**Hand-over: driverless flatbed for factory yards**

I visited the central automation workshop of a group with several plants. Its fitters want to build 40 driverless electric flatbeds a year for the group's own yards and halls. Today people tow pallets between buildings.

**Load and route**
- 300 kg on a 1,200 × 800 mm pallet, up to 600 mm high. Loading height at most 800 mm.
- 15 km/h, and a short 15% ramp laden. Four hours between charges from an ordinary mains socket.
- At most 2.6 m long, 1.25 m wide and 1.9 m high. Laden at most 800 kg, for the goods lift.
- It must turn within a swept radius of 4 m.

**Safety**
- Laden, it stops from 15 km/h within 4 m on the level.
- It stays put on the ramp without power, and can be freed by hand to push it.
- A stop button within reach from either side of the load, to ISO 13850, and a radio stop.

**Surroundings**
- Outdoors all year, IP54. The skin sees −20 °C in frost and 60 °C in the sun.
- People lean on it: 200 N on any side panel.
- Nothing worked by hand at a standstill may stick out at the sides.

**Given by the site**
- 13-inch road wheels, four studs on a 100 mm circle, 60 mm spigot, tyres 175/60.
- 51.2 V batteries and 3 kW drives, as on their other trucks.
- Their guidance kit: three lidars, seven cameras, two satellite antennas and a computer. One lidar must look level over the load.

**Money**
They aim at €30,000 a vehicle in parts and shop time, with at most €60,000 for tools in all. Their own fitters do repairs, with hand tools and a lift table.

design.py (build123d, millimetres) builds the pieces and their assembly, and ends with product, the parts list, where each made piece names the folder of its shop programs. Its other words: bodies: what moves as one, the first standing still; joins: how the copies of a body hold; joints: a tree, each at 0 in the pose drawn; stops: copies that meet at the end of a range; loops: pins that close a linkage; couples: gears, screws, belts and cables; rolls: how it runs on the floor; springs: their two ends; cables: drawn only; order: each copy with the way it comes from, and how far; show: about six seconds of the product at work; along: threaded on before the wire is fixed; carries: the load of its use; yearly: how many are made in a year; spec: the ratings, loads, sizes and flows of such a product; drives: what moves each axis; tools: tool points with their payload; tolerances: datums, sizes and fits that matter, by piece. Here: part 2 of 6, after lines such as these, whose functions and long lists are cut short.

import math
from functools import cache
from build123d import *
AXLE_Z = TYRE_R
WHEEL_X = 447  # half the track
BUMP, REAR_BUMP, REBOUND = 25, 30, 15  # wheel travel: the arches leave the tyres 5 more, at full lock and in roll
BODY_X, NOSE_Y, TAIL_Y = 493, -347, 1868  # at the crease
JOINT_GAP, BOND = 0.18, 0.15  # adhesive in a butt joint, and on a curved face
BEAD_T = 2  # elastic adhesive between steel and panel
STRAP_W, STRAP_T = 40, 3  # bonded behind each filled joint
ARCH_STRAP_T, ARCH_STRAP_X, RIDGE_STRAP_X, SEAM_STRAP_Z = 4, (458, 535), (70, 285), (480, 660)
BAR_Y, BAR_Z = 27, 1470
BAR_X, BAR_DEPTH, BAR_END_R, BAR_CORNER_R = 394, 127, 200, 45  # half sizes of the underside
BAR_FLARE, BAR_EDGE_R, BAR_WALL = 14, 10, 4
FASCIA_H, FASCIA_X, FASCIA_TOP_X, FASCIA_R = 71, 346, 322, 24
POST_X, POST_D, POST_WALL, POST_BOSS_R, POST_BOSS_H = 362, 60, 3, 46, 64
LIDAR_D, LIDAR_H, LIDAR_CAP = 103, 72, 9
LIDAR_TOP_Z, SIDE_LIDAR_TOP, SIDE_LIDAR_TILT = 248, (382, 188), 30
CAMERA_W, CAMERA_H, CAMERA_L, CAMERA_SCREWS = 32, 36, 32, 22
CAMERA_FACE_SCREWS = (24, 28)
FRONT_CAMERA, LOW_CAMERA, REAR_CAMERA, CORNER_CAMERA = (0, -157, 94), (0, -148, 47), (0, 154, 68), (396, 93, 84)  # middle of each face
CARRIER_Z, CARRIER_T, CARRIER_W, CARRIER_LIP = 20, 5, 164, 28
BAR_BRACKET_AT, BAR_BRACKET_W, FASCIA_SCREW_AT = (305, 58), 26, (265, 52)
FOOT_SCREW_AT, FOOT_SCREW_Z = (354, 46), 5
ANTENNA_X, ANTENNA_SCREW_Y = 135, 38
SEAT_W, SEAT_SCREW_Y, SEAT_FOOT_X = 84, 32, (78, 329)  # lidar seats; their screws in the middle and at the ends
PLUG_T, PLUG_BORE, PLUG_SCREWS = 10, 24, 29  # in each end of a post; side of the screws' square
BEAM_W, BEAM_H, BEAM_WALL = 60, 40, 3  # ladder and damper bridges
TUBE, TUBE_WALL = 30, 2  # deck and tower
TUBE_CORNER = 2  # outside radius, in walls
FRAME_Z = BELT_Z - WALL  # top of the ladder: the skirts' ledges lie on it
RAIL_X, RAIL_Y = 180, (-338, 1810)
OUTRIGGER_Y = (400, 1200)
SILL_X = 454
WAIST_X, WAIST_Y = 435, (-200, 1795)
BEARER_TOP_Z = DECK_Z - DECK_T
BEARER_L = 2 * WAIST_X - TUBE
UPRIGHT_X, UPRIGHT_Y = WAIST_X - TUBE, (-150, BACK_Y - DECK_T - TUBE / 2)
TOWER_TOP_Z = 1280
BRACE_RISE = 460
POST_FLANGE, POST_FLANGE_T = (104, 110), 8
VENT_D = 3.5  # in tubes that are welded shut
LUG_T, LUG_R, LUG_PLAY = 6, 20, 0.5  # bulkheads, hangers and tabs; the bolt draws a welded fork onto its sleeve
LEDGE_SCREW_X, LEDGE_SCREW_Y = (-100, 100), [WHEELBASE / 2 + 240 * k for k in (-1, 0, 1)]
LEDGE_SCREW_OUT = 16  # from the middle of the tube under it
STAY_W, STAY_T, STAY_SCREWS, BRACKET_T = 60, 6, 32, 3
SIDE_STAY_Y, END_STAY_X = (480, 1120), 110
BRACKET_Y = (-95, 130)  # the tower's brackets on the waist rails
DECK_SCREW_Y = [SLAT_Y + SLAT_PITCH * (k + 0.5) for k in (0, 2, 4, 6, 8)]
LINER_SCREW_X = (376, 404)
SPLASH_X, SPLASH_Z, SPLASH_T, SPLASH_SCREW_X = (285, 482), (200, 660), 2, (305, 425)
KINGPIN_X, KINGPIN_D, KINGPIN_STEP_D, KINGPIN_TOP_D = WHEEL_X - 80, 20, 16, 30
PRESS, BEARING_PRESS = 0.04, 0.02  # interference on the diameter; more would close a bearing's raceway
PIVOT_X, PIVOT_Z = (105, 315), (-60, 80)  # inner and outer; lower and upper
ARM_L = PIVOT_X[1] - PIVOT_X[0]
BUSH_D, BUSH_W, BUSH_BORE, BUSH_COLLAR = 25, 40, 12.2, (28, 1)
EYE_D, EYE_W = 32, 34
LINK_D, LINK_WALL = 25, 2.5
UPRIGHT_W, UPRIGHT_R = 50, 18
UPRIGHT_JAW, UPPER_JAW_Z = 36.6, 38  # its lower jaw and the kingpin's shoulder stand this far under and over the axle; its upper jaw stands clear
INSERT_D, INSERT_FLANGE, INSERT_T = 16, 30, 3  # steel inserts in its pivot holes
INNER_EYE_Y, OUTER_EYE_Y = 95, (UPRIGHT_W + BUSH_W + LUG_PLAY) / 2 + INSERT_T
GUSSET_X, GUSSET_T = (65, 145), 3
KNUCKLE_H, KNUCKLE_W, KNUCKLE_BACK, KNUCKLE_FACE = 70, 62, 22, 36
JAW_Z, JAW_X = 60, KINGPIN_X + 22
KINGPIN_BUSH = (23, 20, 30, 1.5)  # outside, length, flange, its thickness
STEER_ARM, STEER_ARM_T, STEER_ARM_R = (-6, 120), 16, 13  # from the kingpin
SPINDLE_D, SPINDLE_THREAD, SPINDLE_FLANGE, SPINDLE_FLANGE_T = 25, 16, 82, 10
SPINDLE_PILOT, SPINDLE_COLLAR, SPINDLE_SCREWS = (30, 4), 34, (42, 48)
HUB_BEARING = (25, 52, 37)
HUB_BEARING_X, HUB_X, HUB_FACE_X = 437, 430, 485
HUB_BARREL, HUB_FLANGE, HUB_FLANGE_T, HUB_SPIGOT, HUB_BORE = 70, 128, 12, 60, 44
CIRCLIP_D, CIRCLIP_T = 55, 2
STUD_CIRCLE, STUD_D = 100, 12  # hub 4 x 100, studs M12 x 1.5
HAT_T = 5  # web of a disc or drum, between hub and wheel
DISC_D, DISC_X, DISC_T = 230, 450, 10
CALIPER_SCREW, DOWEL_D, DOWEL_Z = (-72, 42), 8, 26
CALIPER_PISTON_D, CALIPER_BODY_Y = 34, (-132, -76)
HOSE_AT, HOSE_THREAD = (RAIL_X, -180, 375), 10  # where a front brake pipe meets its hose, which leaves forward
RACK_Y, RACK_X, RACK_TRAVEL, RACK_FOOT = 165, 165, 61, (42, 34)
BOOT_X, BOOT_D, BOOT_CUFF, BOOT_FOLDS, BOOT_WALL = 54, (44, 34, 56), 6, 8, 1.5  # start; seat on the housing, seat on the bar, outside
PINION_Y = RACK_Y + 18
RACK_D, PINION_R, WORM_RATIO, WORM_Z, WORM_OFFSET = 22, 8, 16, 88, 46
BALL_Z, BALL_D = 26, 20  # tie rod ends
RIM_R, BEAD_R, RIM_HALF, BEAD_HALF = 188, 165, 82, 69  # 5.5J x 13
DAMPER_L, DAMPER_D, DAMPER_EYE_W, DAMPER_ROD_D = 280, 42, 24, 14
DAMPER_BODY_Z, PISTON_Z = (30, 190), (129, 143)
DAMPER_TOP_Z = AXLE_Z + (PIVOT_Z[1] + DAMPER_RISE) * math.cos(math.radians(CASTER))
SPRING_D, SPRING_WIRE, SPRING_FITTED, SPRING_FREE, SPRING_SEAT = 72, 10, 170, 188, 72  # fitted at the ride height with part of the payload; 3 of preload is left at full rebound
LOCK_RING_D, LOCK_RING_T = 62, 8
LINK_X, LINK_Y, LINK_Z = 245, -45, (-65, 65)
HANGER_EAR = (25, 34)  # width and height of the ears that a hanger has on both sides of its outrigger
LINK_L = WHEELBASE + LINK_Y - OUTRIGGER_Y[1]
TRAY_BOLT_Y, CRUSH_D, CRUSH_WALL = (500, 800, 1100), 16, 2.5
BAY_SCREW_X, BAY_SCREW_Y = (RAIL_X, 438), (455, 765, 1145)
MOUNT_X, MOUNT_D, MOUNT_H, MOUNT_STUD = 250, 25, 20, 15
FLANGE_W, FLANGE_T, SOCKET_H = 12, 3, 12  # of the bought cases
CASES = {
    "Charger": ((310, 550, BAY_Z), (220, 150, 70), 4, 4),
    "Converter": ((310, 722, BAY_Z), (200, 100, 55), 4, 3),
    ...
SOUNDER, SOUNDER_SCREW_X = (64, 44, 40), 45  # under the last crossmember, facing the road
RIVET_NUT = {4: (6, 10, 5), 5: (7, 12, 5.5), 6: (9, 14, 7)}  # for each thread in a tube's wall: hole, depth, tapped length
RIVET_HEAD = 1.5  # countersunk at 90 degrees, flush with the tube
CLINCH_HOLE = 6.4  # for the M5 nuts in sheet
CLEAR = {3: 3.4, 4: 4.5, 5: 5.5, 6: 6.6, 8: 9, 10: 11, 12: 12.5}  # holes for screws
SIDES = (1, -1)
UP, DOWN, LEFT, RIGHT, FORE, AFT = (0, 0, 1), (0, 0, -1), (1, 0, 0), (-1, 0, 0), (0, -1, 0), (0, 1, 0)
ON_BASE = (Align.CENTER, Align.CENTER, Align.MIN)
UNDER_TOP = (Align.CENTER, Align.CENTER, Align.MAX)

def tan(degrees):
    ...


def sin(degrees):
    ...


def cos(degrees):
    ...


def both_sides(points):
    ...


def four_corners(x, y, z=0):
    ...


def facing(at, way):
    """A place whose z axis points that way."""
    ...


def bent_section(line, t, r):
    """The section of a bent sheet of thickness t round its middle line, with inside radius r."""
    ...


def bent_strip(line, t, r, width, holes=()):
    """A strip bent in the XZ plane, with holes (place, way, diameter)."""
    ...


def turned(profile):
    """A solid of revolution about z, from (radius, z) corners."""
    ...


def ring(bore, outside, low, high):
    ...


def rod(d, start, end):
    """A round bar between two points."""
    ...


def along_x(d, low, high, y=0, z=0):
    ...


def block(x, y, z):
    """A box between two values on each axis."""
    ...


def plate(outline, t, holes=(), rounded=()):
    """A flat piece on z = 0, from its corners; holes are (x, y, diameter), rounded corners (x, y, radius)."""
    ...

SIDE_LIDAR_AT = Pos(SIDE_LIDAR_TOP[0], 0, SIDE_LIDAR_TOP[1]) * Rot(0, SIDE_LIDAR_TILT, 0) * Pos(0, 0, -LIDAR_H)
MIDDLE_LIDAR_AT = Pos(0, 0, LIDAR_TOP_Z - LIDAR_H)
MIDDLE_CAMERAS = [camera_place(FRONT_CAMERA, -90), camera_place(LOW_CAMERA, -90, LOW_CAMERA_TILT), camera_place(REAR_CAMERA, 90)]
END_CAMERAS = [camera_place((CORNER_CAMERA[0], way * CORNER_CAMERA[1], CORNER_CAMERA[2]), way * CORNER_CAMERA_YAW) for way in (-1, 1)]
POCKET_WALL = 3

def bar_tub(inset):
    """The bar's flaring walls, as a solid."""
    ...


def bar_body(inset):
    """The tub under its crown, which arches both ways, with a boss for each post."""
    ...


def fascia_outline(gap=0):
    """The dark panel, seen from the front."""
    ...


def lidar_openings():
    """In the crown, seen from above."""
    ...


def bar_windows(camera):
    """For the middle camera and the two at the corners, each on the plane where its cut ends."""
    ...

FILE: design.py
def bar_shell(camera):
    """Half of the housing, on the side of -y."""
    outer, inner, fascia, openings, windows = bar_body(0), bar_body(BAR_WALL), fascia_outline(0.3), lidar_openings(), bar_windows(camera)
    with BuildPart() as shell:
        add(outer)
        add(inner, mode=Mode.SUBTRACT)
        add(block((-BODY_X, BODY_X), (-BODY_X, -JOINT_GAP / 2), (BAR_EDGE_R, LIDAR_TOP_Z)), mode=Mode.INTERSECT)
        extrude(fascia, amount=2 * BAR_DEPTH, both=True, mode=Mode.SUBTRACT)
        extrude(Pos(0, 0, FASCIA_H + 20) * openings, amount=LIDAR_TOP_Z, dir=UP, mode=Mode.SUBTRACT)
        for window, way in zip(windows, (FORE, LEFT, RIGHT)):
            extrude(window, amount=2 * CAMERA_L, dir=way, mode=Mode.SUBTRACT)
    return shell.part


@cache
def make_bar_front():
    return bar_shell(FRONT_CAMERA)


@cache
def make_bar_back():
    return bar_shell(REAR_CAMERA)


@cache
def make_bar_foot():
    """Closes one end of the housing round its post; it is screwed to the carrier, and its lip lines up the shells."""
    outer, lip, hollow = bar_body(0), bar_tub(BAR_WALL + BOND), bar_tub(2 * BAR_WALL)
    with BuildPart() as foot:
        add(outer)
        split(bisect_by=Plane.XY.offset(BAR_EDGE_R - JOINT_GAP), keep=Keep.BOTTOM)
        add(lip)
        add(hollow, mode=Mode.SUBTRACT)
        add(block((FASCIA_X + 0.3, BODY_X), (-BODY_X, BODY_X), (0, CARRIER_Z - 2)), mode=Mode.INTERSECT)
        with BuildSketch():
            with Locations((POST_X - POST_D / 2, 0)):
                SlotCenterToCenter(POST_D, POST_D + 1)
        extrude(amount=CARRIER_Z, mode=Mode.SUBTRACT)
        with Locations(*[(FOOT_SCREW_AT[0], side * FOOT_SCREW_AT[1]) for side in SIDES]):
            Cylinder(6, CARRIER_Z, align=ON_BASE)
            Hole(CLEAR[4] / 2)
            Hole(4, FOOT_SCREW_Z)
    return foot.part


@cache
def make_ridge_strap():
    """Bonded under the back shell's ridge; the front shell slides over it, so that either comes off with its cameras once its two screws are out."""
    outer, inner = bar_body(BAR_WALL + BOND), bar_body(BAR_WALL + STRAP_T)
    with BuildPart() as strap:
        add(block(RIDGE_STRAP_X, (-STRAP_W / 2, STRAP_W / 2), (2 * FASCIA_H, LIDAR_TOP_Z)))
        add(outer, mode=Mode.INTERSECT)
        add(inner, mode=Mode.SUBTRACT)
    return strap.part


def camera_pod(*cameras):
    """A cup behind a window, bonded to the shell; the camera is screwed to its floor"""
    room = bar_body(BAR_WALL + BOND)
    with BuildPart() as pod:
        with Locations(*cameras):
            Box(CAMERA_W + 2 * POCKET_WALL + 1, CAMERA_H + 2 * POCKET_WALL + 1, CAMERA_L + POCKET_WALL, align=UNDER_TOP)
        add(room, mode=Mode.INTERSECT)
        with Locations(*[at * Pos(0, 0, -CAMERA_L) for at in cameras]):
            Box(CAMERA_W + 1, CAMERA_H + 1, 2 * CAMERA_L, align=ON_BASE, mode=Mode.SUBTRACT)
            Hole(5, POCKET_WALL + 1)
            with GridLocations(CAMERA_SCREWS, 0, 2, 1):
                Hole(CLEAR[3] / 2 + 0.1, POCKET_WALL + 1)
    return pod.part


@cache
def make_front_pod():
    return camera_pod(*MIDDLE_CAMERAS[:2])


@cache
def make_back_pod():
    return camera_pod(MIDDLE_CAMERAS[2])


@cache
def make_left_pod():
    return camera_pod(END_CAMERAS[0])


@cache
def make_right_pod():
    return mirror(make_left_pod(), Plane.YZ)


def bar_y(z, inset):
    """Half the housing's depth at a height."""
    return BAR_DEPTH + z * tan(BAR_FLARE) - inset / cos(BAR_FLARE)


@cache
def make_bar_bracket():
    """Screwed to the carrier and bonded to a shell; x runs outward from the bar's middle here"""
    foot_z = CARRIER_Z + CARRIER_T + BRACKET_T / 2
    web = [(bar_y(z, BAR_WALL + BEAD_T + BRACKET_T / 2), z) for z in (foot_z, FASCIA_H + 40)]
    return bent_strip([(BAR_BRACKET_AT[1] - 12, foot_z), *web], BRACKET_T, BRACKET_T, BAR_BRACKET_W, [((BAR_BRACKET_AT[1], 0, foot_z), UP, CLINCH_HOLE)])


FASCIA_NOTCH_W, FASCIA_NOTCH_Z = CAMERA_W + 2, (24, 47)  # for the low front camera and the rear one


def fascia_notch(way):
    with BuildSketch(Plane.XZ.offset(way * BAR_DEPTH / 2)) as notch:
        with Locations((0, FASCIA_NOTCH_Z[way < 0])):
            RectangleRounded(FASCIA_NOTCH_W, FASCIA_H, 4.5, align=(Align.CENTER, Align.MIN))
    return notch.sketch


@cache
def make_bar_fascia():
    outer, inner, outline = bar_tub(0), bar_tub(BAR_WALL), fascia_outline()
    notches = [(way, fascia_notch(way)) for way in SIDES]
    with BuildPart() as fascia:
        extrude(outline, amount=2 * BAR_DEPTH, both=True)
        add(outer, mode=Mode.INTERSECT)
        add(inner, mode=Mode.SUBTRACT)
        for way, notch in notches:
            extrude(notch, amount=way * BAR_DEPTH, mode=Mode.SUBTRACT)
        with Locations(*both_sides([(POST_X, 0)])):
            Hole(POST_D / 2 + 0.5, 2 * BAR_WALL)
        with Locations(*four_corners(*FASCIA_SCREW_AT)):
            Hole(3, 2 * BAR_WALL)
    return fascia.part


PLUG_HOLES = four_corners(PLUG_SCREWS / 2, PLUG_SCREWS / 2)
SEAT_SCREWS = [(x, y, 0) for foot in SEAT_FOOT_X for x, y, _ in four_corners(foot, SEAT_SCREW_Y)]
SIDE_SCREW_WAY_X = SIDE_LIDAR_AT.position.X - (SIDE_LIDAR_AT.position.Z - CARRIER_Z) * tan(SIDE_LIDAR_TILT)  # where the driver passes the carrier


@cache
def make_sensor_carrier():
    """A channel from post to post, with its underside on z = 0."""
    half, lip_x, end_x = (CARRIER_W - CARRIER_T) / 2, 290, POST_X + 23
    section = Plane.YZ * bent_section([(-half, CARRIER_LIP), (-half, CARRIER_T / 2), (half, CARRIER_T / 2), (half, CARRIER_LIP)], CARRIER_T, CARRIER_T)
    web = CARRIER_W / 2 - 2 * CARRIER_T - 2
    with BuildPart() as carrier:
        extrude(section, amount=lip_x, both=True)
        with BuildSketch():
            Polygon(*[(way * x, way * y) for way in (1, -1) for x, y in ((end_x - 40, -web), (end_x, -25), (end_x, 25), (end_x - 40, web))], align=None)
        extrude(amount=CARRIER_T)
        posts = both_sides([(POST_X, 0, 0)])
        holes = [
            (PLUG_BORE, posts + [(0, 0, 0)] + both_sides([(SIDE_SCREW_WAY_X, 0, 0)])),
            (CLEAR[6], [(post + x, y) for post, _, _ in posts for x, y, _ in PLUG_HOLES]),
            (CLEAR[5], four_corners(*BAR_BRACKET_AT)),
            (5, SEAT_SCREWS + four_corners(*FASCIA_SCREW_AT)),
            (4, four_corners(ANTENNA_X, ANTENNA_SCREW_Y) + four_corners(*FOOT_SCREW_AT)),
        ]
        for d, places in holes:
            with Locations(*places):
                Hole(d / 2, 2 * CARRIER_T)
    return carrier.part


SEAT_T = 4
SEAT_FOOT_Z = CARRIER_Z + CARRIER_T + SEAT_T / 2
LIDAR_PIN_Y = 30  # the lidar's two pins clock it on its seat


def lidar_holes(at):
    way = at.z_axis.direction
    return [((at * Pos(x, y)).position, way, d) for x, y, d in ((0, 0, CLEAR[6]), (0, LIDAR_PIN_Y, 4.2), (0, -LIDAR_PIN_Y, 4.2), (22, 0, 16))]


MIDDLE_SEAT_HALF = [(SEAT_FOOT_X[0] - 26, MIDDLE_LIDAR_AT.position.Z - SEAT_T / 2), (SEAT_FOOT_X[0] - 18, SEAT_FOOT_Z), (SEAT_FOOT_X[0] + 10, SEAT_FOOT_Z)]
MIDDLE_SEAT_LINE = [(-x, z) for x, z in MIDDLE_SEAT_HALF[::-1]] + MIDDLE_SEAT_HALF


@cache
def make_middle_seat():
    feet = [((x, y, SEAT_FOOT_Z), UP, CLEAR[5]) for x, y, _ in four_corners(SEAT_FOOT_X[0], SEAT_SCREW_Y)]
    return bent_strip(MIDDLE_SEAT_LINE, SEAT_T, SEAT_T, SEAT_W, lidar_holes(MIDDLE_LIDAR_AT) + feet)


@cache
def make_side_seat():
    high, low = ((SIDE_LIDAR_AT * Pos(x, 0, -SEAT_T / 2)).position for x in (-46, 40))
    foot = SEAT_FOOT_X[1]
    way_z = SIDE_LIDAR_AT.position.Z - (SIDE_LIDAR_AT.position.X - high.X) / tan(SIDE_LIDAR_TILT)
    feet = [((foot, y, SEAT_FOOT_Z), UP, CLEAR[5]) for y in (-SEAT_SCREW_Y, SEAT_SCREW_Y)]
    line = [(low.X, low.Z), (high.X, high.Z), (high.X, SEAT_FOOT_Z), (foot + 9, SEAT_FOOT_Z)]
    return bent_strip(line, SEAT_T, SEAT_T, SEAT_W, lidar_holes(SIDE_LIDAR_AT) + feet + [((high.X, 0, way_z), LEFT, 32)])


POST_Z = (TOWER_TOP_Z + POST_FLANGE_T, BAR_Z + CARRIER_Z)


@cache
def make_post():
    return ring(POST_D - 2 * POST_WALL, POST_D, 0, POST_Z[1] - POST_Z[0])


@cache
def make_post_plug():
    with BuildPart() as plug:
        Cylinder(POST_D / 2 - POST_WALL - 0.2, PLUG_T, align=ON_BASE)
        Hole(PLUG_BORE / 2)
        with Locations(*PLUG_HOLES):
            Hole(3)
    return plug.part


@cache
def make_lidar():
    """Base and window; a central M6 hole, two pins and the socket lie in its underside."""
    with BuildPart() as lidar:
        Cylinder(LIDAR_D / 2 - 1, LIDAR_H - LIDAR_CAP, align=ON_BASE)
        Cylinder(LIDAR_D / 2, 16, align=ON_BASE)
        with Locations((0, LIDAR_PIN_Y), (0, -LIDAR_PIN_Y)):
            Cylinder(2, SEAT_T, align=UNDER_TOP)
        with Locations((22, 0)):
            Cylinder(6, 8, align=UNDER_TOP)
        Hole(3, 12)
    return lidar.part


@cache
def make_lidar_cap():
    with BuildPart() as cap:
        with Locations((0, 0, LIDAR_H)):
            Cylinder(LIDAR_D / 2, LIDAR_CAP, align=UNDER_TOP)
        fillet(cap.edges().group_by(Axis.Z)[-1], 3)
    return cap.part


@cache
def make_camera():
    with BuildPart() as camera:
        Box(CAMERA_W, CAMERA_H, CAMERA_L, align=UNDER_TOP)
        fillet(camera.edges().filter_by(Axis.Z), 3)
        Cone(10, 8, 4, align=ON_BASE)
        with Locations((0, 0, -4)):
            Sphere(10)
        with GridLocations(*CAMERA_FACE_SCREWS, 2, 2):
            Hole(2, 1.5)
            Cylinder(1.6, 1.5, align=UNDER_TOP)
        with Locations((0, 0, -CAMERA_L)):
            Cylinder(4, 10, align=UNDER_TOP)
            with GridLocations(CAMERA_SCREWS, 0, 2, 1):
                Hole(1.5, 8)
    return camera.part


@cache
def make_antenna():
    with BuildPart() as antenna:
        Cylinder(29, 22, align=ON_BASE)
        fillet(antenna.edges().group_by(Axis.Z)[-1], 10)
        with BuildSketch():
            SlotCenterToCenter(2 * ANTENNA_SCREW_Y, 14, rotation=90)
        extrude(amount=FLANGE_T)
        with Locations(Pos(24, 0, 9) * Rot(0, 90, 0)):
            Cylinder(4, 14, align=ON_BASE)
        with GridLocations(0, 2 * ANTENNA_SCREW_Y, 1, 2):
            Hole(CLEAR[4] / 2)
    return antenna.part


# ================================================================ Welded frame

RIVET_HOLE = {d: hole for d, (hole, *_) in RIVET_NUT.items()}
RIVET_SEATS = {hole: hole + 2 * RIVET_HEAD for hole in RIVET_HOLE.values()}


def box_tube(w, h, wall, length, holes=(), mitre=0):
    """Hollow section along x, about its middle. A hole is (x, offset across, the way its wall faces, diameter);
    those of the rivet nuts' sizes are countersunk."""
    with BuildPart() as tube:
        with BuildSketch(Plane.YZ):
            RectangleRounded(w, h, TUBE_CORNER * wall)
            RectangleRounded(w - 2 * wall, h - 2 * wall, (TUBE_CORNER - 1) * wall, mode=Mode.SUBTRACT)
        extrude(amount=length / 2 + w * tan(mitre), both=True)
        for end in SIDES if mitre else ():
            split(bisect_by=Plane((end * length / 2, 0, 0), z_dir=(-end * cos(mitre), end * sin(mitre), 0)))
        for x, offset, way, d in holes:
            with Locations(facing((x, way[1] * w / 2 or offset, way[2] * h / 2 or offset), way)):
                if d in RIVET_SEATS:
                    CounterSinkHole(d / 2, RIVET_SEATS[d] / 2, wall + 1, counter_sink_angle=90)
                else:
                    Hole(d / 2, wall + 1)
    return tube.part


def beam(length, holes=()):
    return box_tube(BEAM_W, BEAM_H, BEAM_WALL, length, holes)


def light_tube(length, holes=((0, 0, AFT, VENT_D),), mitre=0):
    return box_tube(TUBE, TUBE, TUBE_WALL, length, holes, mitre)


def middle(span):
    return sum(span) / 2


def extent(span):
    return span[1] - span[0]


RAIL_INSIDE, RAIL_OUTSIDE = RAIL_X - BEAM_H / 2, RAIL_X + BEAM_H / 2
RAIL_Z, BEAM_Z = FRAME_Z - BEAM_W / 2, FRAME_Z - BEAM_H / 2
OUTRIGGER_X = (RAIL_OUTSIDE, SILL_X + BEAM_W / 2)
SILL_Y = (OUTRIGGER_Y[0] + BEAM_W / 2, OUTRIGGER_Y[1] - BEAM_W / 2)
DECK_POST_Z, BRIDGE_POST_Z = (FRAME_Z, BEARER_TOP_Z - TUBE), (FRAME_Z, BEARER_TOP_Z - BEAM_H)
UPRIGHT_Z = (BEARER_TOP_Z, TOWER_TOP_Z - TUBE)
TOWER_GAP = extent(UPRIGHT_Y) - TUBE
BRACE_ANGLE = math.degrees(math.atan2(BRACE_RISE, TOWER_GAP))

STAY_PAIR = (-STAY_SCREWS / 2, STAY_SCREWS / 2)


def case_screws(name):
    """About the middle of the case's underside."""
    _, (length, width, _), screws, _ = CASES[name]
    return [(x, side * (width / 2 + FLANGE_W / 2), 0) for x in ((0,) if screws == 2 else (15 - length / 2, length / 2 - 15)) for side in SIDES]


@cache
def make_rail():
    holes = [(y - middle(RAIL_Y), 0, UP, RIVET_HOLE[5]) for y in BAY_SCREW_Y] + [(y - middle(RAIL_Y), 0, way, CRUSH_D + 0.2) for y in TRAY_BOLT_Y for way in (FORE, AFT)]
    return box_tube(BEAM_H, BEAM_W, BEAM_WALL, extent(RAIL_Y), holes)


@cache
def make_crush_sleeve():
    """Welded through a rail, so that a tray bolt can't squash it."""
    return ring(CRUSH_D - 2 * CRUSH_WALL, CRUSH_D, -BEAM_H, 0)


@cache
def make_crossmember():
    """Its holes take the inertial unit; turned downward, they vent and drain the tube."""
    return beam(2 * RAIL_INSIDE, [(x, y, UP, RIVET_HOLE[4]) for x, y, _ in case_screws("Inertial unit")])


@cache
def make_end_crossmember():
    """The holes that take the sounder at the tail drain the tube at the nose."""
    stays = [(side * END_STAY_X + x, 0, DOWN, RIVET_HOLE[6]) for side in SIDES for x in STAY_PAIR]
    sounder = [(side * SOUNDER_SCREW_X, 0, DOWN, RIVET_HOLE[4]) for side in SIDES]
    return beam(2 * RAIL_INSIDE, stays + sounder + [(x, -LEDGE_SCREW_OUT, UP, RIVET_HOLE[6]) for x in LEDGE_SCREW_X])


@cache
def make_outrigger():
    return beam(extent(OUTRIGGER_X), [(x - middle(OUTRIGGER_X), 0, FORE, RIVET_HOLE[5]) for x in SPLASH_SCREW_X])


def sill(side):
    rows = [(LEDGE_SCREW_Y, LEDGE_SCREW_OUT, UP, 6), (BAY_SCREW_Y, BAY_SCREW_X[1] - SILL_X, UP, 5), ([y + k for y in SIDE_STAY_Y for k in STAY_PAIR], 0, DOWN, 6)]
    return beam(extent(SILL_Y), [(y - middle(SILL_Y), -side * out, way, RIVET_HOLE[d]) for ys, out, way, d in rows for y in ys])


@cache
def make_left_sill():
    return sill(1)


@cache
def make_right_sill():
    return sill(-1)


@cache
def make_deck_post():
    return light_tube(extent(DECK_POST_Z))


@cache
def make_bridge_post():
    return light_tube(extent(BRIDGE_POST_Z))


@cache
def make_bearer():
    return light_tube(BEARER_L)


@cache
def make_rack_bearer():
    return light_tube(BEARER_L, [(side * MOUNT_X, 0, UP, RIVET_HOLE[6]) for side in SIDES])


@cache
def make_waist_rail():
    rows = [(DECK_SCREW_Y, RIVET_HOLE[4]), ([y + k for y in BRACKET_Y for k in STAY_PAIR], RIVET_HOLE[5])]
    return light_tube(extent(WAIST_Y), [(y - middle(WAIST_Y), 0, UP, d) for ys, d in rows for y in ys])


@cache
def make_damper_bridge():
    return beam(BEARER_L, [(side * x, 0, DOWN, RIVET_HOLE[5]) for side in SIDES for x in LINER_SCREW_X])


@cache
def make_tower_post():
    return light_tube(extent(UPRIGHT_Z))


@cache
def make_tower_brace():
    return light_tube(math.hypot(BRACE_RISE, TOWER_GAP), [(0, 0, UP, VENT_D)], BRACE_ANGLE)


@cache
def make_roof_rail():
    return light_tube(TOWER_GAP)


@cache
def make_post_flange():
    corners = [(i * POST_FLANGE[0] / 2, j * POST_FLANGE[1] / 2) for i, j in ((1, 1), (-1, 1), (-1, -1), (1, -1))]
    return plate(corners, POST_FLANGE_T, [(0, 0, PLUG_BORE)] + [(x, y, CLEAR[6]) for x, y, _ in PLUG_HOLES], [(*c, 8) for c in corners])


BULKHEAD_FLARE_Z, BULKHEAD_TOP_Z, BULKHEAD_WINDOW = (98, 118), 175, (8, 56)


def bulkhead(holes=()):
    """Hangs between the rails and carries both sides' wishbones."""
    half, low = PIVOT_X[0] + LUG_R + 2, PIVOT_Z[0] - LUG_R - 2
    side = [(half, low), (half, BULKHEAD_FLARE_Z[0]), (RAIL_INSIDE, BULKHEAD_FLARE_Z[1]), (RAIL_INSIDE, BULKHEAD_TOP_Z)]
    pivots = [(x, z, CLEAR[12]) for x, z in both_sides([(PIVOT_X[0], z) for z in PIVOT_Z])]
    windows = [(0, z, BULKHEAD_WINDOW[1]) for z in (BULKHEAD_WINDOW[0], BULKHEAD_FLARE_Z[1])]
    rounded = both_sides([(*side[0], LUG_R), (*side[1], 12)])
    return plate(side + [(-x, z) for x, z in side[::-1]], LUG_T, [*pivots, *windows, *holes], rounded)


@cache
def make_bulkhead():
    return bulkhead()


@cache
def make_rack_bulkhead():
    return bulkhead([(x, z, CLEAR[8]) for x, z, _ in four_corners(*RACK_FOOT)])


def lug(width, drops):
    """Hangs from y = 0 and tapers to its lowest eye."""
    low = -max(drops) - LUG_R
    corners = [(width / 2, 0), (-width / 2, 0), (-LUG_R, low), (LUG_R, low)]
    return plate(corners, LUG_T, [(0, -drop, CLEAR[12]) for drop in drops], [(*c, LUG_R - 2) for c in corners[2:]])


@cache
def make_damper_tab():
    return lug(70, [BRIDGE_POST_Z[1] - DAMPER_TOP_Z])


@cache
def make_link_hanger():
    """A saddle, welded to three sides of the outrigger."""
    drops = [FRAME_Z - BEAM_H - AXLE_Z - z for z in LINK_Z]
    seat, (ear, rise), low = (BEAM_W + LUG_PLAY) / 2, HANGER_EAR, -max(drops) - LUG_R
    side = [(LUG_R, low), (seat + ear, 0), (seat + ear, rise), (seat, rise), (seat, 0)]
    rounded = both_sides([(*side[0], LUG_R - 2), (*side[2], 10), (*side[4], BEAM_WALL)])
    return plate(side + [(-x, y) for x, y in side[::-1]], LUG_T, [(0, -drop, CLEAR[12]) for drop in drops], rounded)


@cache
def make_panhard_hanger():
    """Laps onto the rail's underside and up its inner face."""
    eye, lap = FRAME_Z - BEAM_W - AXLE_Z, 45
    inner, outer = -BEAM_H / 2, BEAM_H / 2
    corners = [(outer, 0), (inner, 0), (inner, lap), (inner - 30, lap), (inner - 30, -10), (-LUG_R, -eye - LUG_R), (LUG_R, -eye - LUG_R)]
    return plate(corners, LUG_T, [(0, -eye, CLEAR[12])], [(*c, LUG_R - 4) for c in corners[3:]])


# ================================================================ Wishbones, links and dampers

LEG_ANGLE = math.degrees(math.atan2(INNER_EYE_Y - OUTER_EYE_Y, ARM_L))
LEG_L = ARM_L / cos(LEG_ANGLE)
NOTCH_SHORT = 5  # the tube is sawn this much short of each eye's axis
SLEEVE_D, SLEEVE_BALL = 17, 22


def notched_tube(length, angle):
    """From one eye's axis to the other's, along x; the eyes lie at an angle to y.
    The vent goes through both walls, so that the tube drains whichever side is up; after the coat its bore is waxed through it."""
    with BuildPart() as tube:
        add(along_x(LINK_D, NOTCH_SHORT, length - NOTCH_SHORT))
        add(along_x(LINK_D - 2 * LINK_WALL, 0, length), mode=Mode.SUBTRACT)
        with Locations(*[facing((x, 0, 0), (-sin(angle), cos(angle), 0)) for x in (0, length)]):
            Hole(EYE_D / 2, EYE_W)
        with Locations((length / 2, 0, 0)):
            Hole(VENT_D / 2)
    return tube.part


@cache
def make_wishbone_leg():
    return notched_tube(LEG_L, LEG_ANGLE)


@cache
def make_link_tube():
    return notched_tube(LINK_L, 0)


@cache
def make_link_eye():
    with BuildPart() as eye:
        add(ring(BUSH_D, EYE_D, -EYE_W / 2, EYE_W / 2))
        chamfer(eye.edges().filter_by(GeomType.CIRCLE).group_by(SortBy.RADIUS)[0], 0.5)
    return eye.part


@cache
def make_wishbone_gusset():
    side = [(x, INNER_EYE_Y - x * tan(LEG_ANGLE) - LINK_D / 2 / cos(LEG_ANGLE)) for x in GUSSET_X]
    return plate([(x, -y) for x, y in side] + side[::-1], GUSSET_T, [(middle(GUSSET_X), 0, 44)])


@cache
def make_bush_shell():
    """Pressed in until its collar meets the eye; the welding jig sets the eyes apart."""
    with BuildPart() as shell:
        add(ring(SLEEVE_D + 2.5, BUSH_D + PRESS, -EYE_W / 2, EYE_W / 2))
        add(ring(SLEEVE_D + 2.5, BUSH_COLLAR[0], EYE_W / 2, EYE_W / 2 + BUSH_COLLAR[1]))
        Sphere(SLEEVE_BALL / 2 + 0.03, mode=Mode.SUBTRACT)
    return shell.part


def ball_sleeve(ball, width):
    with BuildPart() as sleeve:
        Cylinder(SLEEVE_D / 2, width)
        Sphere(ball / 2)
        Hole(BUSH_BORE / 2)
    return sleeve.part


@cache
def make_bush_sleeve():
    return ball_sleeve(SLEEVE_BALL, BUSH_W)


DAMPER_BALL, DAMPER_RING = 23, (34, 14)
PISTON_D, SEAT_D = DAMPER_D - 6, SPRING_D + 2
TOP_SEAT_Z = SPRING_SEAT + SPRING_FITTED


@cache
def make_damper_ball():
    return ball_sleeve(DAMPER_BALL, DAMPER_EYE_W)


def damper_eye(z, neck_z):
    with BuildPart() as eye:
        add(rod(DAMPER_RING[0], (0, -DAMPER_RING[1] / 2, z), (0, DAMPER_RING[1] / 2, z)))
        add(block((-9, 9), (-DAMPER_RING[1] / 2, DAMPER_RING[1] / 2), (z, neck_z)))
        with Locations((0, 0, z)):
            Sphere(DAMPER_BALL / 2 + 0.03, mode=Mode.SUBTRACT)
    return eye.part


@cache
def make_damper_body():
    """Its piston meets the top of the bore at full rebound."""
    with BuildPart() as body:
        add(turned([(0, DAMPER_BODY_Z[0]), (DAMPER_D / 2 - 4, DAMPER_BODY_Z[0]), (DAMPER_D / 2, DAMPER_BODY_Z[0] + 4), (DAMPER_D / 2, DAMPER_BODY_Z[1]), (0, DAMPER_BODY_Z[1])]))
        add(damper_eye(0, DAMPER_BODY_Z[0]))
        add(rod(PISTON_D + 0.1, (0, 0, DAMPER_BODY_Z[0] + 8), (0, 0, PISTON_Z[1] + REBOUND)), mode=Mode.SUBTRACT)
        add(rod(DAMPER_ROD_D + 0.1, (0, 0, PISTON_Z[1]), (0, 0, DAMPER_L)), mode=Mode.SUBTRACT)
    return body.part


@cache
def make_damper_rod():
    pilot, stem = SPRING_D / 2 - SPRING_WIRE - 0.5, DAMPER_ROD_D / 2
    with BuildPart() as piston:
        add(turned([(0, PISTON_Z[0]), (PISTON_D / 2, PISTON_Z[0]), (PISTON_D / 2, PISTON_Z[1]), (stem, PISTON_Z[1]), (stem, TOP_SEAT_Z - 5), (pilot, TOP_SEAT_Z - 5),
                    (pilot, TOP_SEAT_Z), (SEAT_D / 2, TOP_SEAT_Z), (SEAT_D / 2, TOP_SEAT_Z + 4), (14, TOP_SEAT_Z + 9), (0, TOP_SEAT_Z + 9)]))
        add(damper_eye(DAMPER_L, TOP_SEAT_Z + 9))
    return piston.part


def bump_stop(travel):
    low, high = DAMPER_BODY_Z[1] + travel, TOP_SEAT_Z - 5
    return turned([(DAMPER_ROD_D / 2, low), (15, low), (20, high), (DAMPER_ROD_D / 2, high)])


@cache
def make_bump_stop():
    return bump_stop(BUMP)


@cache
def make_rear_bump_stop():
    return bump_stop(REAR_BUMP)


SPRING_NUT_Z = (SPRING_SEAT - 12, SPRING_SEAT + 5)
LOCK_RING_Z = (SPRING_NUT_Z[0] - LOCK_RING_T, SPRING_NUT_Z[0])


@cache
def make_spring_nut():
    pilot = SPRING_D / 2 - SPRING_WIRE - 0.5
    with BuildPart() as nut:
        add(ring(DAMPER_D, SEAT_D, SPRING_NUT_Z[0], SPRING_SEAT))
        add(ring(DAMPER_D, 2 * pilot, SPRING_SEAT, SPRING_NUT_Z[1]))
        with Locations((0, 0, SPRING_NUT_Z[0])), PolarLocations(SEAT_D / 2, 6):
            Box(8, 6, 7, align=ON_BASE, mode=Mode.SUBTRACT)  # for the hook spanner
    return nut.part


@cache
def make_lock_ring():
    """Jammed against the spring's nut, it keeps the ride height."""
    with BuildPart() as nut:
        add(ring(DAMPER_D, LOCK_RING_D, *LOCK_RING_Z))
        with Locations((0, 0, LOCK_RING_Z[0])), PolarLocations(LOCK_RING_D / 2, 6):
            Box(8, 6, LOCK_RING_T, align=ON_BASE, mode=Mode.SUBTRACT)
    return nut.part


@cache
def make_coil_spring():
    return ring(SPRING_D - 2 * SPRING_WIRE, SPRING_D, 0, SPRING_FITTED)


@cache
def make_rear_spring():
    """It fills the same room, with fewer coils."""
    return ring(SPRING_D - 2 * SPRING_WIRE, SPRING_D, 0, SPRING_FITTED)


# ================================================================ Front corner

SLOT_W = DAMPER_EYE_W + 1
INSERT_L = (UPRIGHT_W - DAMPER_EYE_W - 0.2) / 2  # the upper inserts reach into the slot, and clamp the damper's ball
JAW_CORNER_R = 8.5


@cache
def make_upright():
    """Links the wishbones and holds the kingpin in its jaws; the damper's foot sits in the slot at its top."""
    back, throat, low, high = PIVOT_X[1] - UPRIGHT_R, PIVOT_X[1] + UPRIGHT_R, PIVOT_Z[0] - UPRIGHT_R, PIVOT_Z[1] + UPRIGHT_R
    with BuildPart() as upright:
        with BuildSketch(Plane.XZ) as side:
            Polygon((back, low), (throat, low), (throat, -JAW_Z), (JAW_X, -JAW_Z), (JAW_X, -UPRIGHT_JAW), (throat, -UPRIGHT_JAW), (throat, UPPER_JAW_Z),
                    (JAW_X, UPPER_JAW_Z), (JAW_X, JAW_Z), (throat, JAW_Z), (throat, high), (back, high), align=None)
            fillet([v for v in side.vertices() if v.X == throat and abs(v.Y) <= JAW_Z], JAW_CORNER_R)
            fillet([v for v in side.vertices() if v.Y == high or (v.X, v.Y) == (back, low)], UPRIGHT_R - 2)
            fillet(side.vertices().sort_by_distance((throat, low))[0], 8)
            with Locations(*[(PIVOT_X[1], z) for z in PIVOT_Z]):
                Circle(INSERT_D / 2, mode=Mode.SUBTRACT)
        extrude(amount=UPRIGHT_W / 2, both=True)
        add(block((back, JAW_X), (-SLOT_W / 2, SLOT_W / 2), (JAW_Z, high)), mode=Mode.SUBTRACT)
        with Locations((KINGPIN_X, 0, 0)):
            Hole(KINGPIN_STEP_D / 2, JAW_Z)
            Cylinder(KINGPIN_TOP_D / 2, JAW_Z, align=ON_BASE, mode=Mode.SUBTRACT)
    return upright.part


INSERT_R = (INSERT_D + PRESS) / 2
INSERT_PROFILE = [(INSERT_R - 0.4, -INSERT_L), (INSERT_R, 0.4 - INSERT_L), (INSERT_R, 0), (INSERT_FLANGE / 2, 0), (INSERT_FLANGE / 2, INSERT_T - 1), (INSERT_FLANGE / 2 - 2, INSERT_T)]


@cache
def make_pivot_insert():
    """Spreads a sleeve's load over the upright's face, so that the bolt may have 70 N m; its bevel leads the upright in between the sleeves."""
    return turned([(BUSH_BORE / 2, -INSERT_L), *INSERT_PROFILE, (BUSH_BORE / 2, INSERT_T)])


KNUCKLE_ROOT_R, KNUCKLE_TAP = 9, 20
STEER_ARM_ROOT = (-8, 26)  # its inner edge meets the upright just past full lock
SPINDLE_HOLES = four_corners(SPINDLE_SCREWS[0] / 2, SPINDLE_SCREWS[1] / 2)
DOWELS = [(0, side * DOWEL_Z) for side in SIDES]


def knuckle_plan(arm):
    """About the kingpin, with or without the steering arm."""
    with BuildSketch() as plan:
        with Locations((KNUCKLE_FACE, 0)):
            Rectangle(KNUCKLE_FACE + KNUCKLE_BACK, KNUCKLE_W, align=(Align.MAX, Align.CENTER))
        fillet(plan.vertices().group_by(Axis.X)[0], KNUCKLE_BACK)
        if arm:
            x, y = STEER_ARM
            roots = [(root, KNUCKLE_W / 2 - 3) for root in STEER_ARM_ROOT]
            Polygon(*roots, (x + STEER_ARM_R, y + STEER_ARM_R), (x - STEER_ARM_R, y + STEER_ARM_R), align=None)
            fillet(plan.vertices().group_by(Axis.Y)[-1], STEER_ARM_R - 1)
            fillet([plan.vertices().sort_by_distance(root)[0] for root in roots], KNUCKLE_ROOT_R)
    return plan.face()


@cache
def make_knuckle():
    """The same piece, turned over, serves the right side."""
    body, arm = knuckle_plan(False), knuckle_plan(True)
    with BuildPart() as knuckle:
        extrude(body, amount=KNUCKLE_H / 2, both=True)
        extrude(arm, amount=STEER_ARM_T / 2, both=True)
        Hole(KINGPIN_BUSH[0] / 2)
        chamfer([e for e in knuckle.edges().filter_by(GeomType.CIRCLE) if abs(e.radius - KINGPIN_BUSH[0] / 2) < 0.01], 0.5)
        with Locations(STEER_ARM):
            Hole(5.1)
        with Locations(Plane.YZ.offset(KNUCKLE_FACE)):
            Hole(SPINDLE_PILOT[0] / 2, SPINDLE_PILOT[1] + 0.5)
            with Locations(*SPINDLE_HOLES):
                Hole(4, KNUCKLE_TAP)
    return knuckle.part


@cache
def make_kingpin_bush():
    outside, length, flange, t = KINGPIN_BUSH
    return turned([(KINGPIN_D / 2, -length), ((outside + PRESS) / 2, -length), ((outside + PRESS) / 2, 0), (flange / 2, 0), (flange / 2, t), (KINGPIN_D / 2 + 0.8, t), (KINGPIN_D / 2, t - 0.8)])


KINGPIN_R, KINGPIN_STEP_R = KINGPIN_D / 2 - 0.025, KINGPIN_STEP_D / 2 - 0.025
KINGPIN_THREAD_Z, KINGPIN_RELIEF_Z, KINGPIN_HEAD_Z = (-JAW_Z - 24, -JAW_Z - 2), (-UPRIGHT_JAW - 2, -UPRIGHT_JAW), (JAW_Z + 1, JAW_Z + 12)
KINGPIN_HEAD_R, KINGPIN_ROOT_R, TOMMY_D = KINGPIN_TOP_D / 2 - 0.025, 0.6, 5
KINGPIN_PROFILE = [(5, KINGPIN_THREAD_Z[0]), (6, KINGPIN_THREAD_Z[0] + 1), (6, KINGPIN_THREAD_Z[1]), (4.7, KINGPIN_THREAD_Z[1]), (4.7, 1 - JAW_Z),
                   (KINGPIN_STEP_R - 0.5, 1 - JAW_Z), (KINGPIN_STEP_R, 1.5 - JAW_Z), (KINGPIN_STEP_R, KINGPIN_RELIEF_Z[0]), *[(KINGPIN_STEP_R - 0.5, z) for z in KINGPIN_RELIEF_Z],
                   (KINGPIN_R - 0.3, -UPRIGHT_JAW), (KINGPIN_R, 0.3 - UPRIGHT_JAW), (KINGPIN_R, UPRIGHT_JAW),
                   (KINGPIN_HEAD_R - 0.5, UPRIGHT_JAW), (KINGPIN_HEAD_R, UPRIGHT_JAW + 0.5), (KINGPIN_HEAD_R, KINGPIN_HEAD_Z[1])]


@cache
def make_kingpin():
    """The corner's weight bears on its hardened shoulder, through the flange of the upper bush.
    Its nut, at 35 N m, clamps the lower jaw alone against the step, so that the jaws can't pinch the knuckle; a bar through the head holds it meanwhile."""
    with BuildPart() as kingpin:
        add(turned([(0, KINGPIN_THREAD_Z[0]), *KINGPIN_PROFILE, (0, KINGPIN_HEAD_Z[1])]))
        fillet(kingpin.edges().filter_by_position(Axis.Z, UPRIGHT_JAW, UPRIGHT_JAW).sort_by(SortBy.RADIUS)[0], KINGPIN_ROOT_R)
        with Locations(facing((0, 0, middle(KINGPIN_HEAD_Z)), LEFT)):
            Hole(TOMMY_D / 2)
    return kingpin.part


@cache
def make_kingpin_seal():
    """Keeps the grease in the thrust face, and the spray out."""
    return ring(KINGPIN_TOP_D + 0.5, KINGPIN_TOP_D + 8, KNUCKLE_H / 2, UPPER_JAW_Z)


# The turned pieces of a corner lie along z, which is their distance from the vehicle's middle
SPINDLE_X = KINGPIN_X + KNUCKLE_FACE
SPINDLE_NUT_X = HUB_BEARING_X + HUB_BEARING[2]
SPINDLE_THREAD_X = (SPINDLE_NUT_X + 2.5, SPINDLE_NUT_X + 30)  # 4.7 of full thread, over two pitches, pass the nut's nylon ring
SPINDLE_PROFILE = [(SPINDLE_THREAD / 2 - 1.2, SPINDLE_THREAD_X[1]), (SPINDLE_THREAD / 2, SPINDLE_THREAD_X[1] - 1.2), (SPINDLE_THREAD / 2, SPINDLE_THREAD_X[0]),
                   (6.5, SPINDLE_THREAD_X[0]), (6.5, SPINDLE_NUT_X - 1), (SPINDLE_D / 2 - 1, SPINDLE_NUT_X - 1), (SPINDLE_D / 2 - 0.01, SPINDLE_NUT_X - 2),
                   (SPINDLE_D / 2 - 0.01, HUB_BEARING_X), (SPINDLE_COLLAR / 2, HUB_BEARING_X), (SPINDLE_COLLAR / 2, SPINDLE_X + SPINDLE_FLANGE_T),
                   (SPINDLE_FLANGE / 2, SPINDLE_X + SPINDLE_FLANGE_T), (SPINDLE_FLANGE / 2, SPINDLE_X), (SPINDLE_PILOT[0] / 2 - 0.03, SPINDLE_X),
                   (SPINDLE_PILOT[0] / 2 - 0.03, SPINDLE_X - SPINDLE_PILOT[1] + 0.5), (SPINDLE_PILOT[0] / 2 - 0.5, SPINDLE_X - SPINDLE_PILOT[1])]


@cache
def make_spindle():
    with BuildPart() as spindle:
        add(turned([(0, SPINDLE_PROFILE[0][1]), *SPINDLE_PROFILE, (0, SPINDLE_PROFILE[-1][1])]))
        with Locations(*[(y, z, SPINDLE_X) for y, z, _ in SPINDLE_HOLES]):
            Hole(CLEAR[8] / 2, SPINDLE_FLANGE_T + 1)
        with Locations(*[(y, z, SPINDLE_X) for y, z in DOWELS]):
            Hole(DOWEL_D / 2, SPINDLE_FLANGE_T + 1)
    return spindle.part


HUB_BACK_X, HUB_END_X, STUD_HOLE, STUD_L = HUB_FACE_X - HUB_FLANGE_T, HUB_FACE_X + 11, 13, 46
GROOVE_X = (HUB_BEARING_X - CIRCLIP_T - 0.15, HUB_BEARING_X)
STUDS = [(STUD_CIRCLE / 2 * cos(45 + 90 * k), STUD_CIRCLE / 2 * sin(45 + 90 * k)) for k in range(4)]


@cache
def make_hub():
    """Its face is the standard 4 x 100 with a 60 mm spigot."""
    seat, spigot = (HUB_BEARING[1] - BEARING_PRESS) / 2, HUB_SPIGOT / 2 - 0.05
    outside = [(HUB_BARREL / 2, HUB_X), (HUB_BARREL / 2, HUB_BACK_X), (HUB_FLANGE / 2, HUB_BACK_X), (HUB_FLANGE / 2, HUB_FACE_X), (spigot, HUB_FACE_X), (spigot, HUB_END_X - 1), (spigot - 1, HUB_END_X)]
    inside = [(HUB_BORE / 2, HUB_END_X), (HUB_BORE / 2, SPINDLE_NUT_X), (seat, SPINDLE_NUT_X), (seat, GROOVE_X[1]), (CIRCLIP_D / 2, GROOVE_X[1]), (CIRCLIP_D / 2, GROOVE_X[0]),
              (seat, GROOVE_X[0]), (seat, HUB_X + 1), (seat + 1, HUB_X)]
    with BuildPart() as hub:
        add(turned(outside + inside))
        with Locations(*[(x, y, HUB_FACE_X) for x, y in STUDS]):
            Hole(STUD_HOLE / 2, HUB_FLANGE_T + 1)
    return hub.part


@cache
def make_wheel_stud():
    knurl = STUD_HOLE / 2 + PRESS  # its teeth are left off
    return turned([(0, -4), (9, -4), (9, 0), (knurl, 0), (knurl, HUB_FLANGE_T - 1), (STUD_D / 2, HUB_FLANGE_T), (STUD_D / 2, STUD_L - 1), (5, STUD_L), (0, STUD_L)])


@cache
def make_bearing_inner_ring():
    return ring(HUB_BEARING[0], 36, 0, HUB_BEARING[2])


@cache
def make_bearing_outer_ring():
    return ring(36.1, HUB_BEARING[1], 0, HUB_BEARING[2])


@cache
def make_circlip():
    """DIN 472, sprung into its groove."""
    with BuildPart() as clip:
        with BuildSketch():
            Circle(CIRCLIP_D / 2)
            with Locations((0, -0.9)):
                Circle(CIRCLIP_D / 2 - 3.8, mode=Mode.SUBTRACT)
            with Locations((0, 4.5 - CIRCLIP_D / 2)):
                Rectangle(17, 5)
                Rectangle(7.6, 12, mode=Mode.SUBTRACT)
                with GridLocations(12.6, 0, 2, 1):
                    Circle(1.25, mode=Mode.SUBTRACT)
        extrude(amount=CIRCLIP_T)
    return clip.part


def hat(profile):
    """A disc or drum: its web lies between hub and wheel."""
    with BuildPart() as piece:
        add(turned([(HUB_SPIGOT / 2 + 0.05, HUB_FACE_X), *profile, (HUB_SPIGOT / 2 + 0.05, HUB_FACE_X + HAT_T)]))
        with Locations(*[(x, y, HUB_FACE_X) for x, y in STUDS]):
            Hole(STUD_HOLE / 2, 2 * HAT_T)
    return piece.part


@cache
def make_brake_disc():
    inner, low, high = HUB_FLANGE / 2 + 1, DISC_X - DISC_T / 2, DISC_X + DISC_T / 2
    return hat([(inner, HUB_FACE_X), (inner, low), (DISC_D / 2, low), (DISC_D / 2, high), (inner + HAT_T, high), (inner + HAT_T, HUB_FACE_X + HAT_T)])


CALIPER_X = SPINDLE_X + SPINDLE_FLANGE_T + LUG_T  # where its lugs lie on the bracket
CALIPER_HOLES = [(CALIPER_SCREW[0], side * CALIPER_SCREW[1]) for side in SIDES]
CALIPER_PORT = (CALIPER_X + 4, -105, 0)


@cache
def make_caliper_bracket():
    """Lies round the spindle's collar under all four screws; two dowels take the brake's torque."""
    far, half = CALIPER_SCREW[0] - 12, CALIPER_SCREW[1] + 12
    side = [(KNUCKLE_W / 2, KNUCKLE_H / 2), (-SPINDLE_SCREWS[0] / 2, KNUCKLE_H / 2), (CALIPER_SCREW[0] + 6, half), (far, half)]
    holes = [(0, 0, SPINDLE_COLLAR + 1)] + [(y, z, CLEAR[8]) for y, z, _ in SPINDLE_HOLES] + [(y, z, CLEAR[10]) for y, z in CALIPER_HOLES] + [(y, z, DOWEL_D) for y, z in DOWELS]
    outline = side + [(y, -z) for y, z in side[::-1]]
    return plate(outline, LUG_T, holes, [(y, way * z, 8) for y, z in side for way in SIDES])


@cache
def make_dowel():
    with BuildPart() as pin:
        Cylinder(DOWEL_D / 2, SPINDLE_FLANGE_T + LUG_T, align=ON_BASE)
        chamfer(pin.edges().filter_by(GeomType.CIRCLE), 0.6)
    return pin.part


@cache
def make_hose_tab():
    """Hangs across under a rail, with its hole on the origin."""
    top = FRAME_Z - BEAM_W - HOSE_AT[2]
    corners = [(15, top), (-15, top), (-15, -14), (15, -14)]
    return plate(corners, GUSSET_T, [(0, 0, HOSE_THREAD + 0.5)], [(*corner, 10) for corner in corners[2:]])


UNION_Z = (-16, 20)  # the ends of pipe and hose, from the tab's outer face


@cache
def make_hose_union():
    with BuildPart() as union:
        with BuildSketch():
            RegularPolygon(7, 6, major_radius=False)
        extrude(amount=8)
        add(rod(HOSE_THREAD, (0, 0, UNION_Z[0]), (0, 0, UNION_Z[1])))
        Hole(1.6)
    return union.part


@cache
def make_caliper():
    """In the corner's own axes; its pads stand just clear of the disc."""
    with BuildPart() as caliper:
        with BuildSketch(Plane.YZ.offset(CALIPER_X + 10)):
            with Locations((middle(CALIPER_BODY_Y), 0)):
                RectangleRounded(extent(CALIPER_BODY_Y), 84, 14)
        extrude(amount=2 * (DISC_X - CALIPER_X - 10))
        with BuildSketch(Plane.YZ.offset(CALIPER_X)):
            with Locations((CALIPER_SCREW[0] - 4, 0)):
                SlotOverall(2 * CALIPER_SCREW[1] + 28, 28, rotation=90)
        extrude(amount=16)
        add(along_x(40, CALIPER_PORT[0], DISC_X - 10, CALIPER_PORT[1]))
        add(along_x(DISC_D + 6, DISC_X - DISC_T / 2 - 0.6, DISC_X + DISC_T / 2 + 0.6), mode=Mode.SUBTRACT)
        with Locations(*[facing((CALIPER_X, y, z), RIGHT) for y, z in CALIPER_HOLES]):
            Hole(5, 16)
    return caliper.part


# ================================================================ Steering rack and tie rods

RACK_FACE_Y = INNER_EYE_Y + (BUSH_W + LUG_PLAY) / 2 + LUG_T  # the rear bulkhead's back
RACK_FOOT_T, WORM_Y, STEER_MOTOR_X = 12, PINION_Y + WORM_OFFSET, (44, 164)
BOOT_END_X = RACK_X - STEER_ARM_R

@cache
def make_rack_housing():
    """With its feet and the worm's case; its noses guide the bar inside the bellows."""
    nose, seat = BOOT_END_X - BOOT_CUFF - RACK_TRAVEL, BOOT_X + BOOT_CUFF
    with BuildPart() as housing:
        add(along_x(BOOT_D[0], -seat, seat, RACK_Y))
        for side in SIDES:
            add(block((side * RACK_FOOT[0] - 11, side * RACK_FOOT[0] + 11), (RACK_FACE_Y, RACK_FACE_Y + RACK_FOOT_T), (-RACK_FOOT[1] - 11, RACK_FOOT[1] + 11)))
            add(block((side * RACK_FOOT[0] - 11, side * RACK_FOOT[0] + 11), (RACK_FACE_Y, RACK_Y), (-16, 16)))
            add(along_x(28, side * seat, side * nose, RACK_Y))
        add(rod(36, (0, PINION_Y, -26), (0, PINION_Y, WORM_Z)))
        add(rod(88, (0, PINION_Y, WORM_Z - 16), (0, PINION_Y, WORM_Z + 16)))
        add(along_x(32, -40, STEER_MOTOR_X[0], WORM_Y, WORM_Z))
        add(along_x(70, STEER_MOTOR_X[0] - 8, STEER_MOTOR_X[0], WORM_Y, WORM_Z))
        for room in (along_x(RACK_D + 0.1, -nose, nose, RACK_Y), rod(2 * PINION_R + 0.1, (0, PINION_Y, -20), (0, PINION_Y, WORM_Z + 16)),
                     rod(78, (0, PINION_Y, WORM_Z - 10.1), (0, PINION_Y, WORM_Z + 10.1)), along_x(16.1, -34, STEER_MOTOR_X[0], WORM_Y, WORM_Z)):
            add(room, mode=Mode.SUBTRACT)
        with Locations(*[facing((x, RACK_FACE_Y, z), AFT) for x, z, _ in four_corners(*RACK_FOOT)]):
            Hole(CLEAR[8] / 2, RACK_FOOT_T + 1)
    return housing.part


@cache
def make_rack_bar():
    """Its collars carry the bellows, and meet the noses of the housing at full lock."""
    with BuildPart() as bar:
        add(along_x(RACK_D, STEER_ARM_R - RACK_X, RACK_X - STEER_ARM_R, RACK_Y))
        for side in SIDES:
            add(block((side * (RACK_X - STEER_ARM_R), side * (RACK_X + STEER_ARM_R)), (RACK_Y - STEER_ARM_R, RACK_Y + STEER_ARM_R), (-STEER_ARM_T / 2, STEER_ARM_T / 2)))
            add(along_x(BOOT_D[1], side * (BOOT_END_X - BOOT_CUFF), side * BOOT_END_X, RACK_Y))
            with Locations((side * RACK_X, RACK_Y)):
                Hole(5.1)
        add(block((-RACK_TRAVEL - 12, RACK_TRAVEL + 12), (PINION_Y - PINION_R - 0.2, PINION_Y), (-RACK_D, RACK_D)), mode=Mode.SUBTRACT)  # toothed length
    return bar.part


@cache
def make_rack_boot():
    """Clamped to the housing and to the bar's collar, it covers the teeth over the whole stroke."""
    large, small, crest = (d / 2 for d in BOOT_D)
    length = BOOT_END_X - BOOT_X
    step = (length - 2 * BOOT_CUFF) / (2 * BOOT_FOLDS)
    folds = [(crest - 2 * BOOT_WALL if k % 2 else small, BOOT_CUFF + k * step) for k in range(1, 2 * BOOT_FOLDS)]
    large_cuff, small_cuff = [(large, 0), (large, BOOT_CUFF)], [(small, length - BOOT_CUFF), (small, length)]
    outside = [(r + BOOT_WALL * (2 if (r, z) in folds else 1), z) for r, z in large_cuff + folds + small_cuff]
    return turned(large_cuff + folds + small_cuff + outside[::-1])


@cache
def make_steering_pinion():
    wheel = WORM_OFFSET - 8.2
    return turned([(0, -19.9), (PINION_R, -19.9), (PINION_R, WORM_Z - 10), (wheel, WORM_Z - 10), (wheel, WORM_Z + 10), (PINION_R, WORM_Z + 10), (PINION_R, WORM_Z + 15.5), (0, WORM_Z + 15.5)])


@cache
def make_steering_sensor():
    with BuildPart() as sensor:
        Cylinder(20, 14, align=ON_BASE)
        add(rod(10, (0, 0, 7), (-32, 0, 7)))
    return sensor.part


def rotor(shaft, shaft_x, core, core_x):
    with BuildPart() as piece:
        add(along_x(shaft, *shaft_x))
        add(along_x(core, *core_x))
    return piece.part


@cache
def make_steering_rotor():
    return rotor(16, (-33.9, STEER_MOTOR_X[1] - 6.1), 44, (STEER_MOTOR_X[0] + 14, STEER_MOTOR_X[1] - 36))


@cache
def make_steering_stator():
    """Its driver lies in the far end."""
    with BuildPart() as stator:
        add(along_x(80, *STEER_MOTOR_X))
        add(along_x(45, STEER_MOTOR_X[0] + 12, STEER_MOTOR_X[1] - 34), mode=Mode.SUBTRACT)
        add(along_x(16.1, STEER_MOTOR_X[0], STEER_MOTOR_X[1] - 6), mode=Mode.SUBTRACT)
        add(block((STEER_MOTOR_X[1] - 44, STEER_MOTOR_X[1] - 4), (30, 52), (-10, 10)))
    return stator.part


TIE_ROD_RUN = (KINGPIN_X + STEER_ARM[0] - RACK_X, STEER_ARM[1] - RACK_Y)
TIE_ROD_L = math.hypot(*TIE_ROD_RUN)
STUD_THREAD_Z = (-BALL_Z - STEER_ARM_T / 2 - 14, -BALL_Z - STEER_ARM_T / 2 + 2)


@cache
def make_tie_rod():
    with BuildPart() as tie:
        add(along_x(14, 0, TIE_ROD_L))
        with BuildSketch(Plane.YZ.offset(TIE_ROD_L / 2)):
            RegularPolygon(9.5, 6, major_radius=False)
        extrude(amount=45, both=True)  # the sleeve that sets the toe
        with Locations((0, 0), (TIE_ROD_L, 0)):
            add(turned([(0, -6), (14, -6), (14, 9), (9, 14), (0, 14)]))
            Sphere(BALL_D / 2 + 0.03, mode=Mode.SUBTRACT)
        for x in (0, TIE_ROD_L):
            add(rod(16.5, (x, 0, -6), (x, 0, -8)), mode=Mode.SUBTRACT)
    return tie.part


@cache
def make_ball_stud():
    seat = STEER_ARM_T / 2 - BALL_Z
    with BuildPart() as stud:
        add(turned([(0, STUD_THREAD_Z[0]), (5, STUD_THREAD_Z[0]), (5, seat), (9, seat), (9, seat + 2), (5, seat + 5), (5, 0), (0, 0)]))
        Sphere(BALL_D / 2)
    return stud.part


# ================================================================ Wheel

PAD_Z = HUB_FACE_X + HAT_T - WHEEL_X
BEAD = [(RIM_R, RIM_HALF - 6), (RIM_R - 10, RIM_HALF - 6), (BEAD_R, BEAD_HALF)]
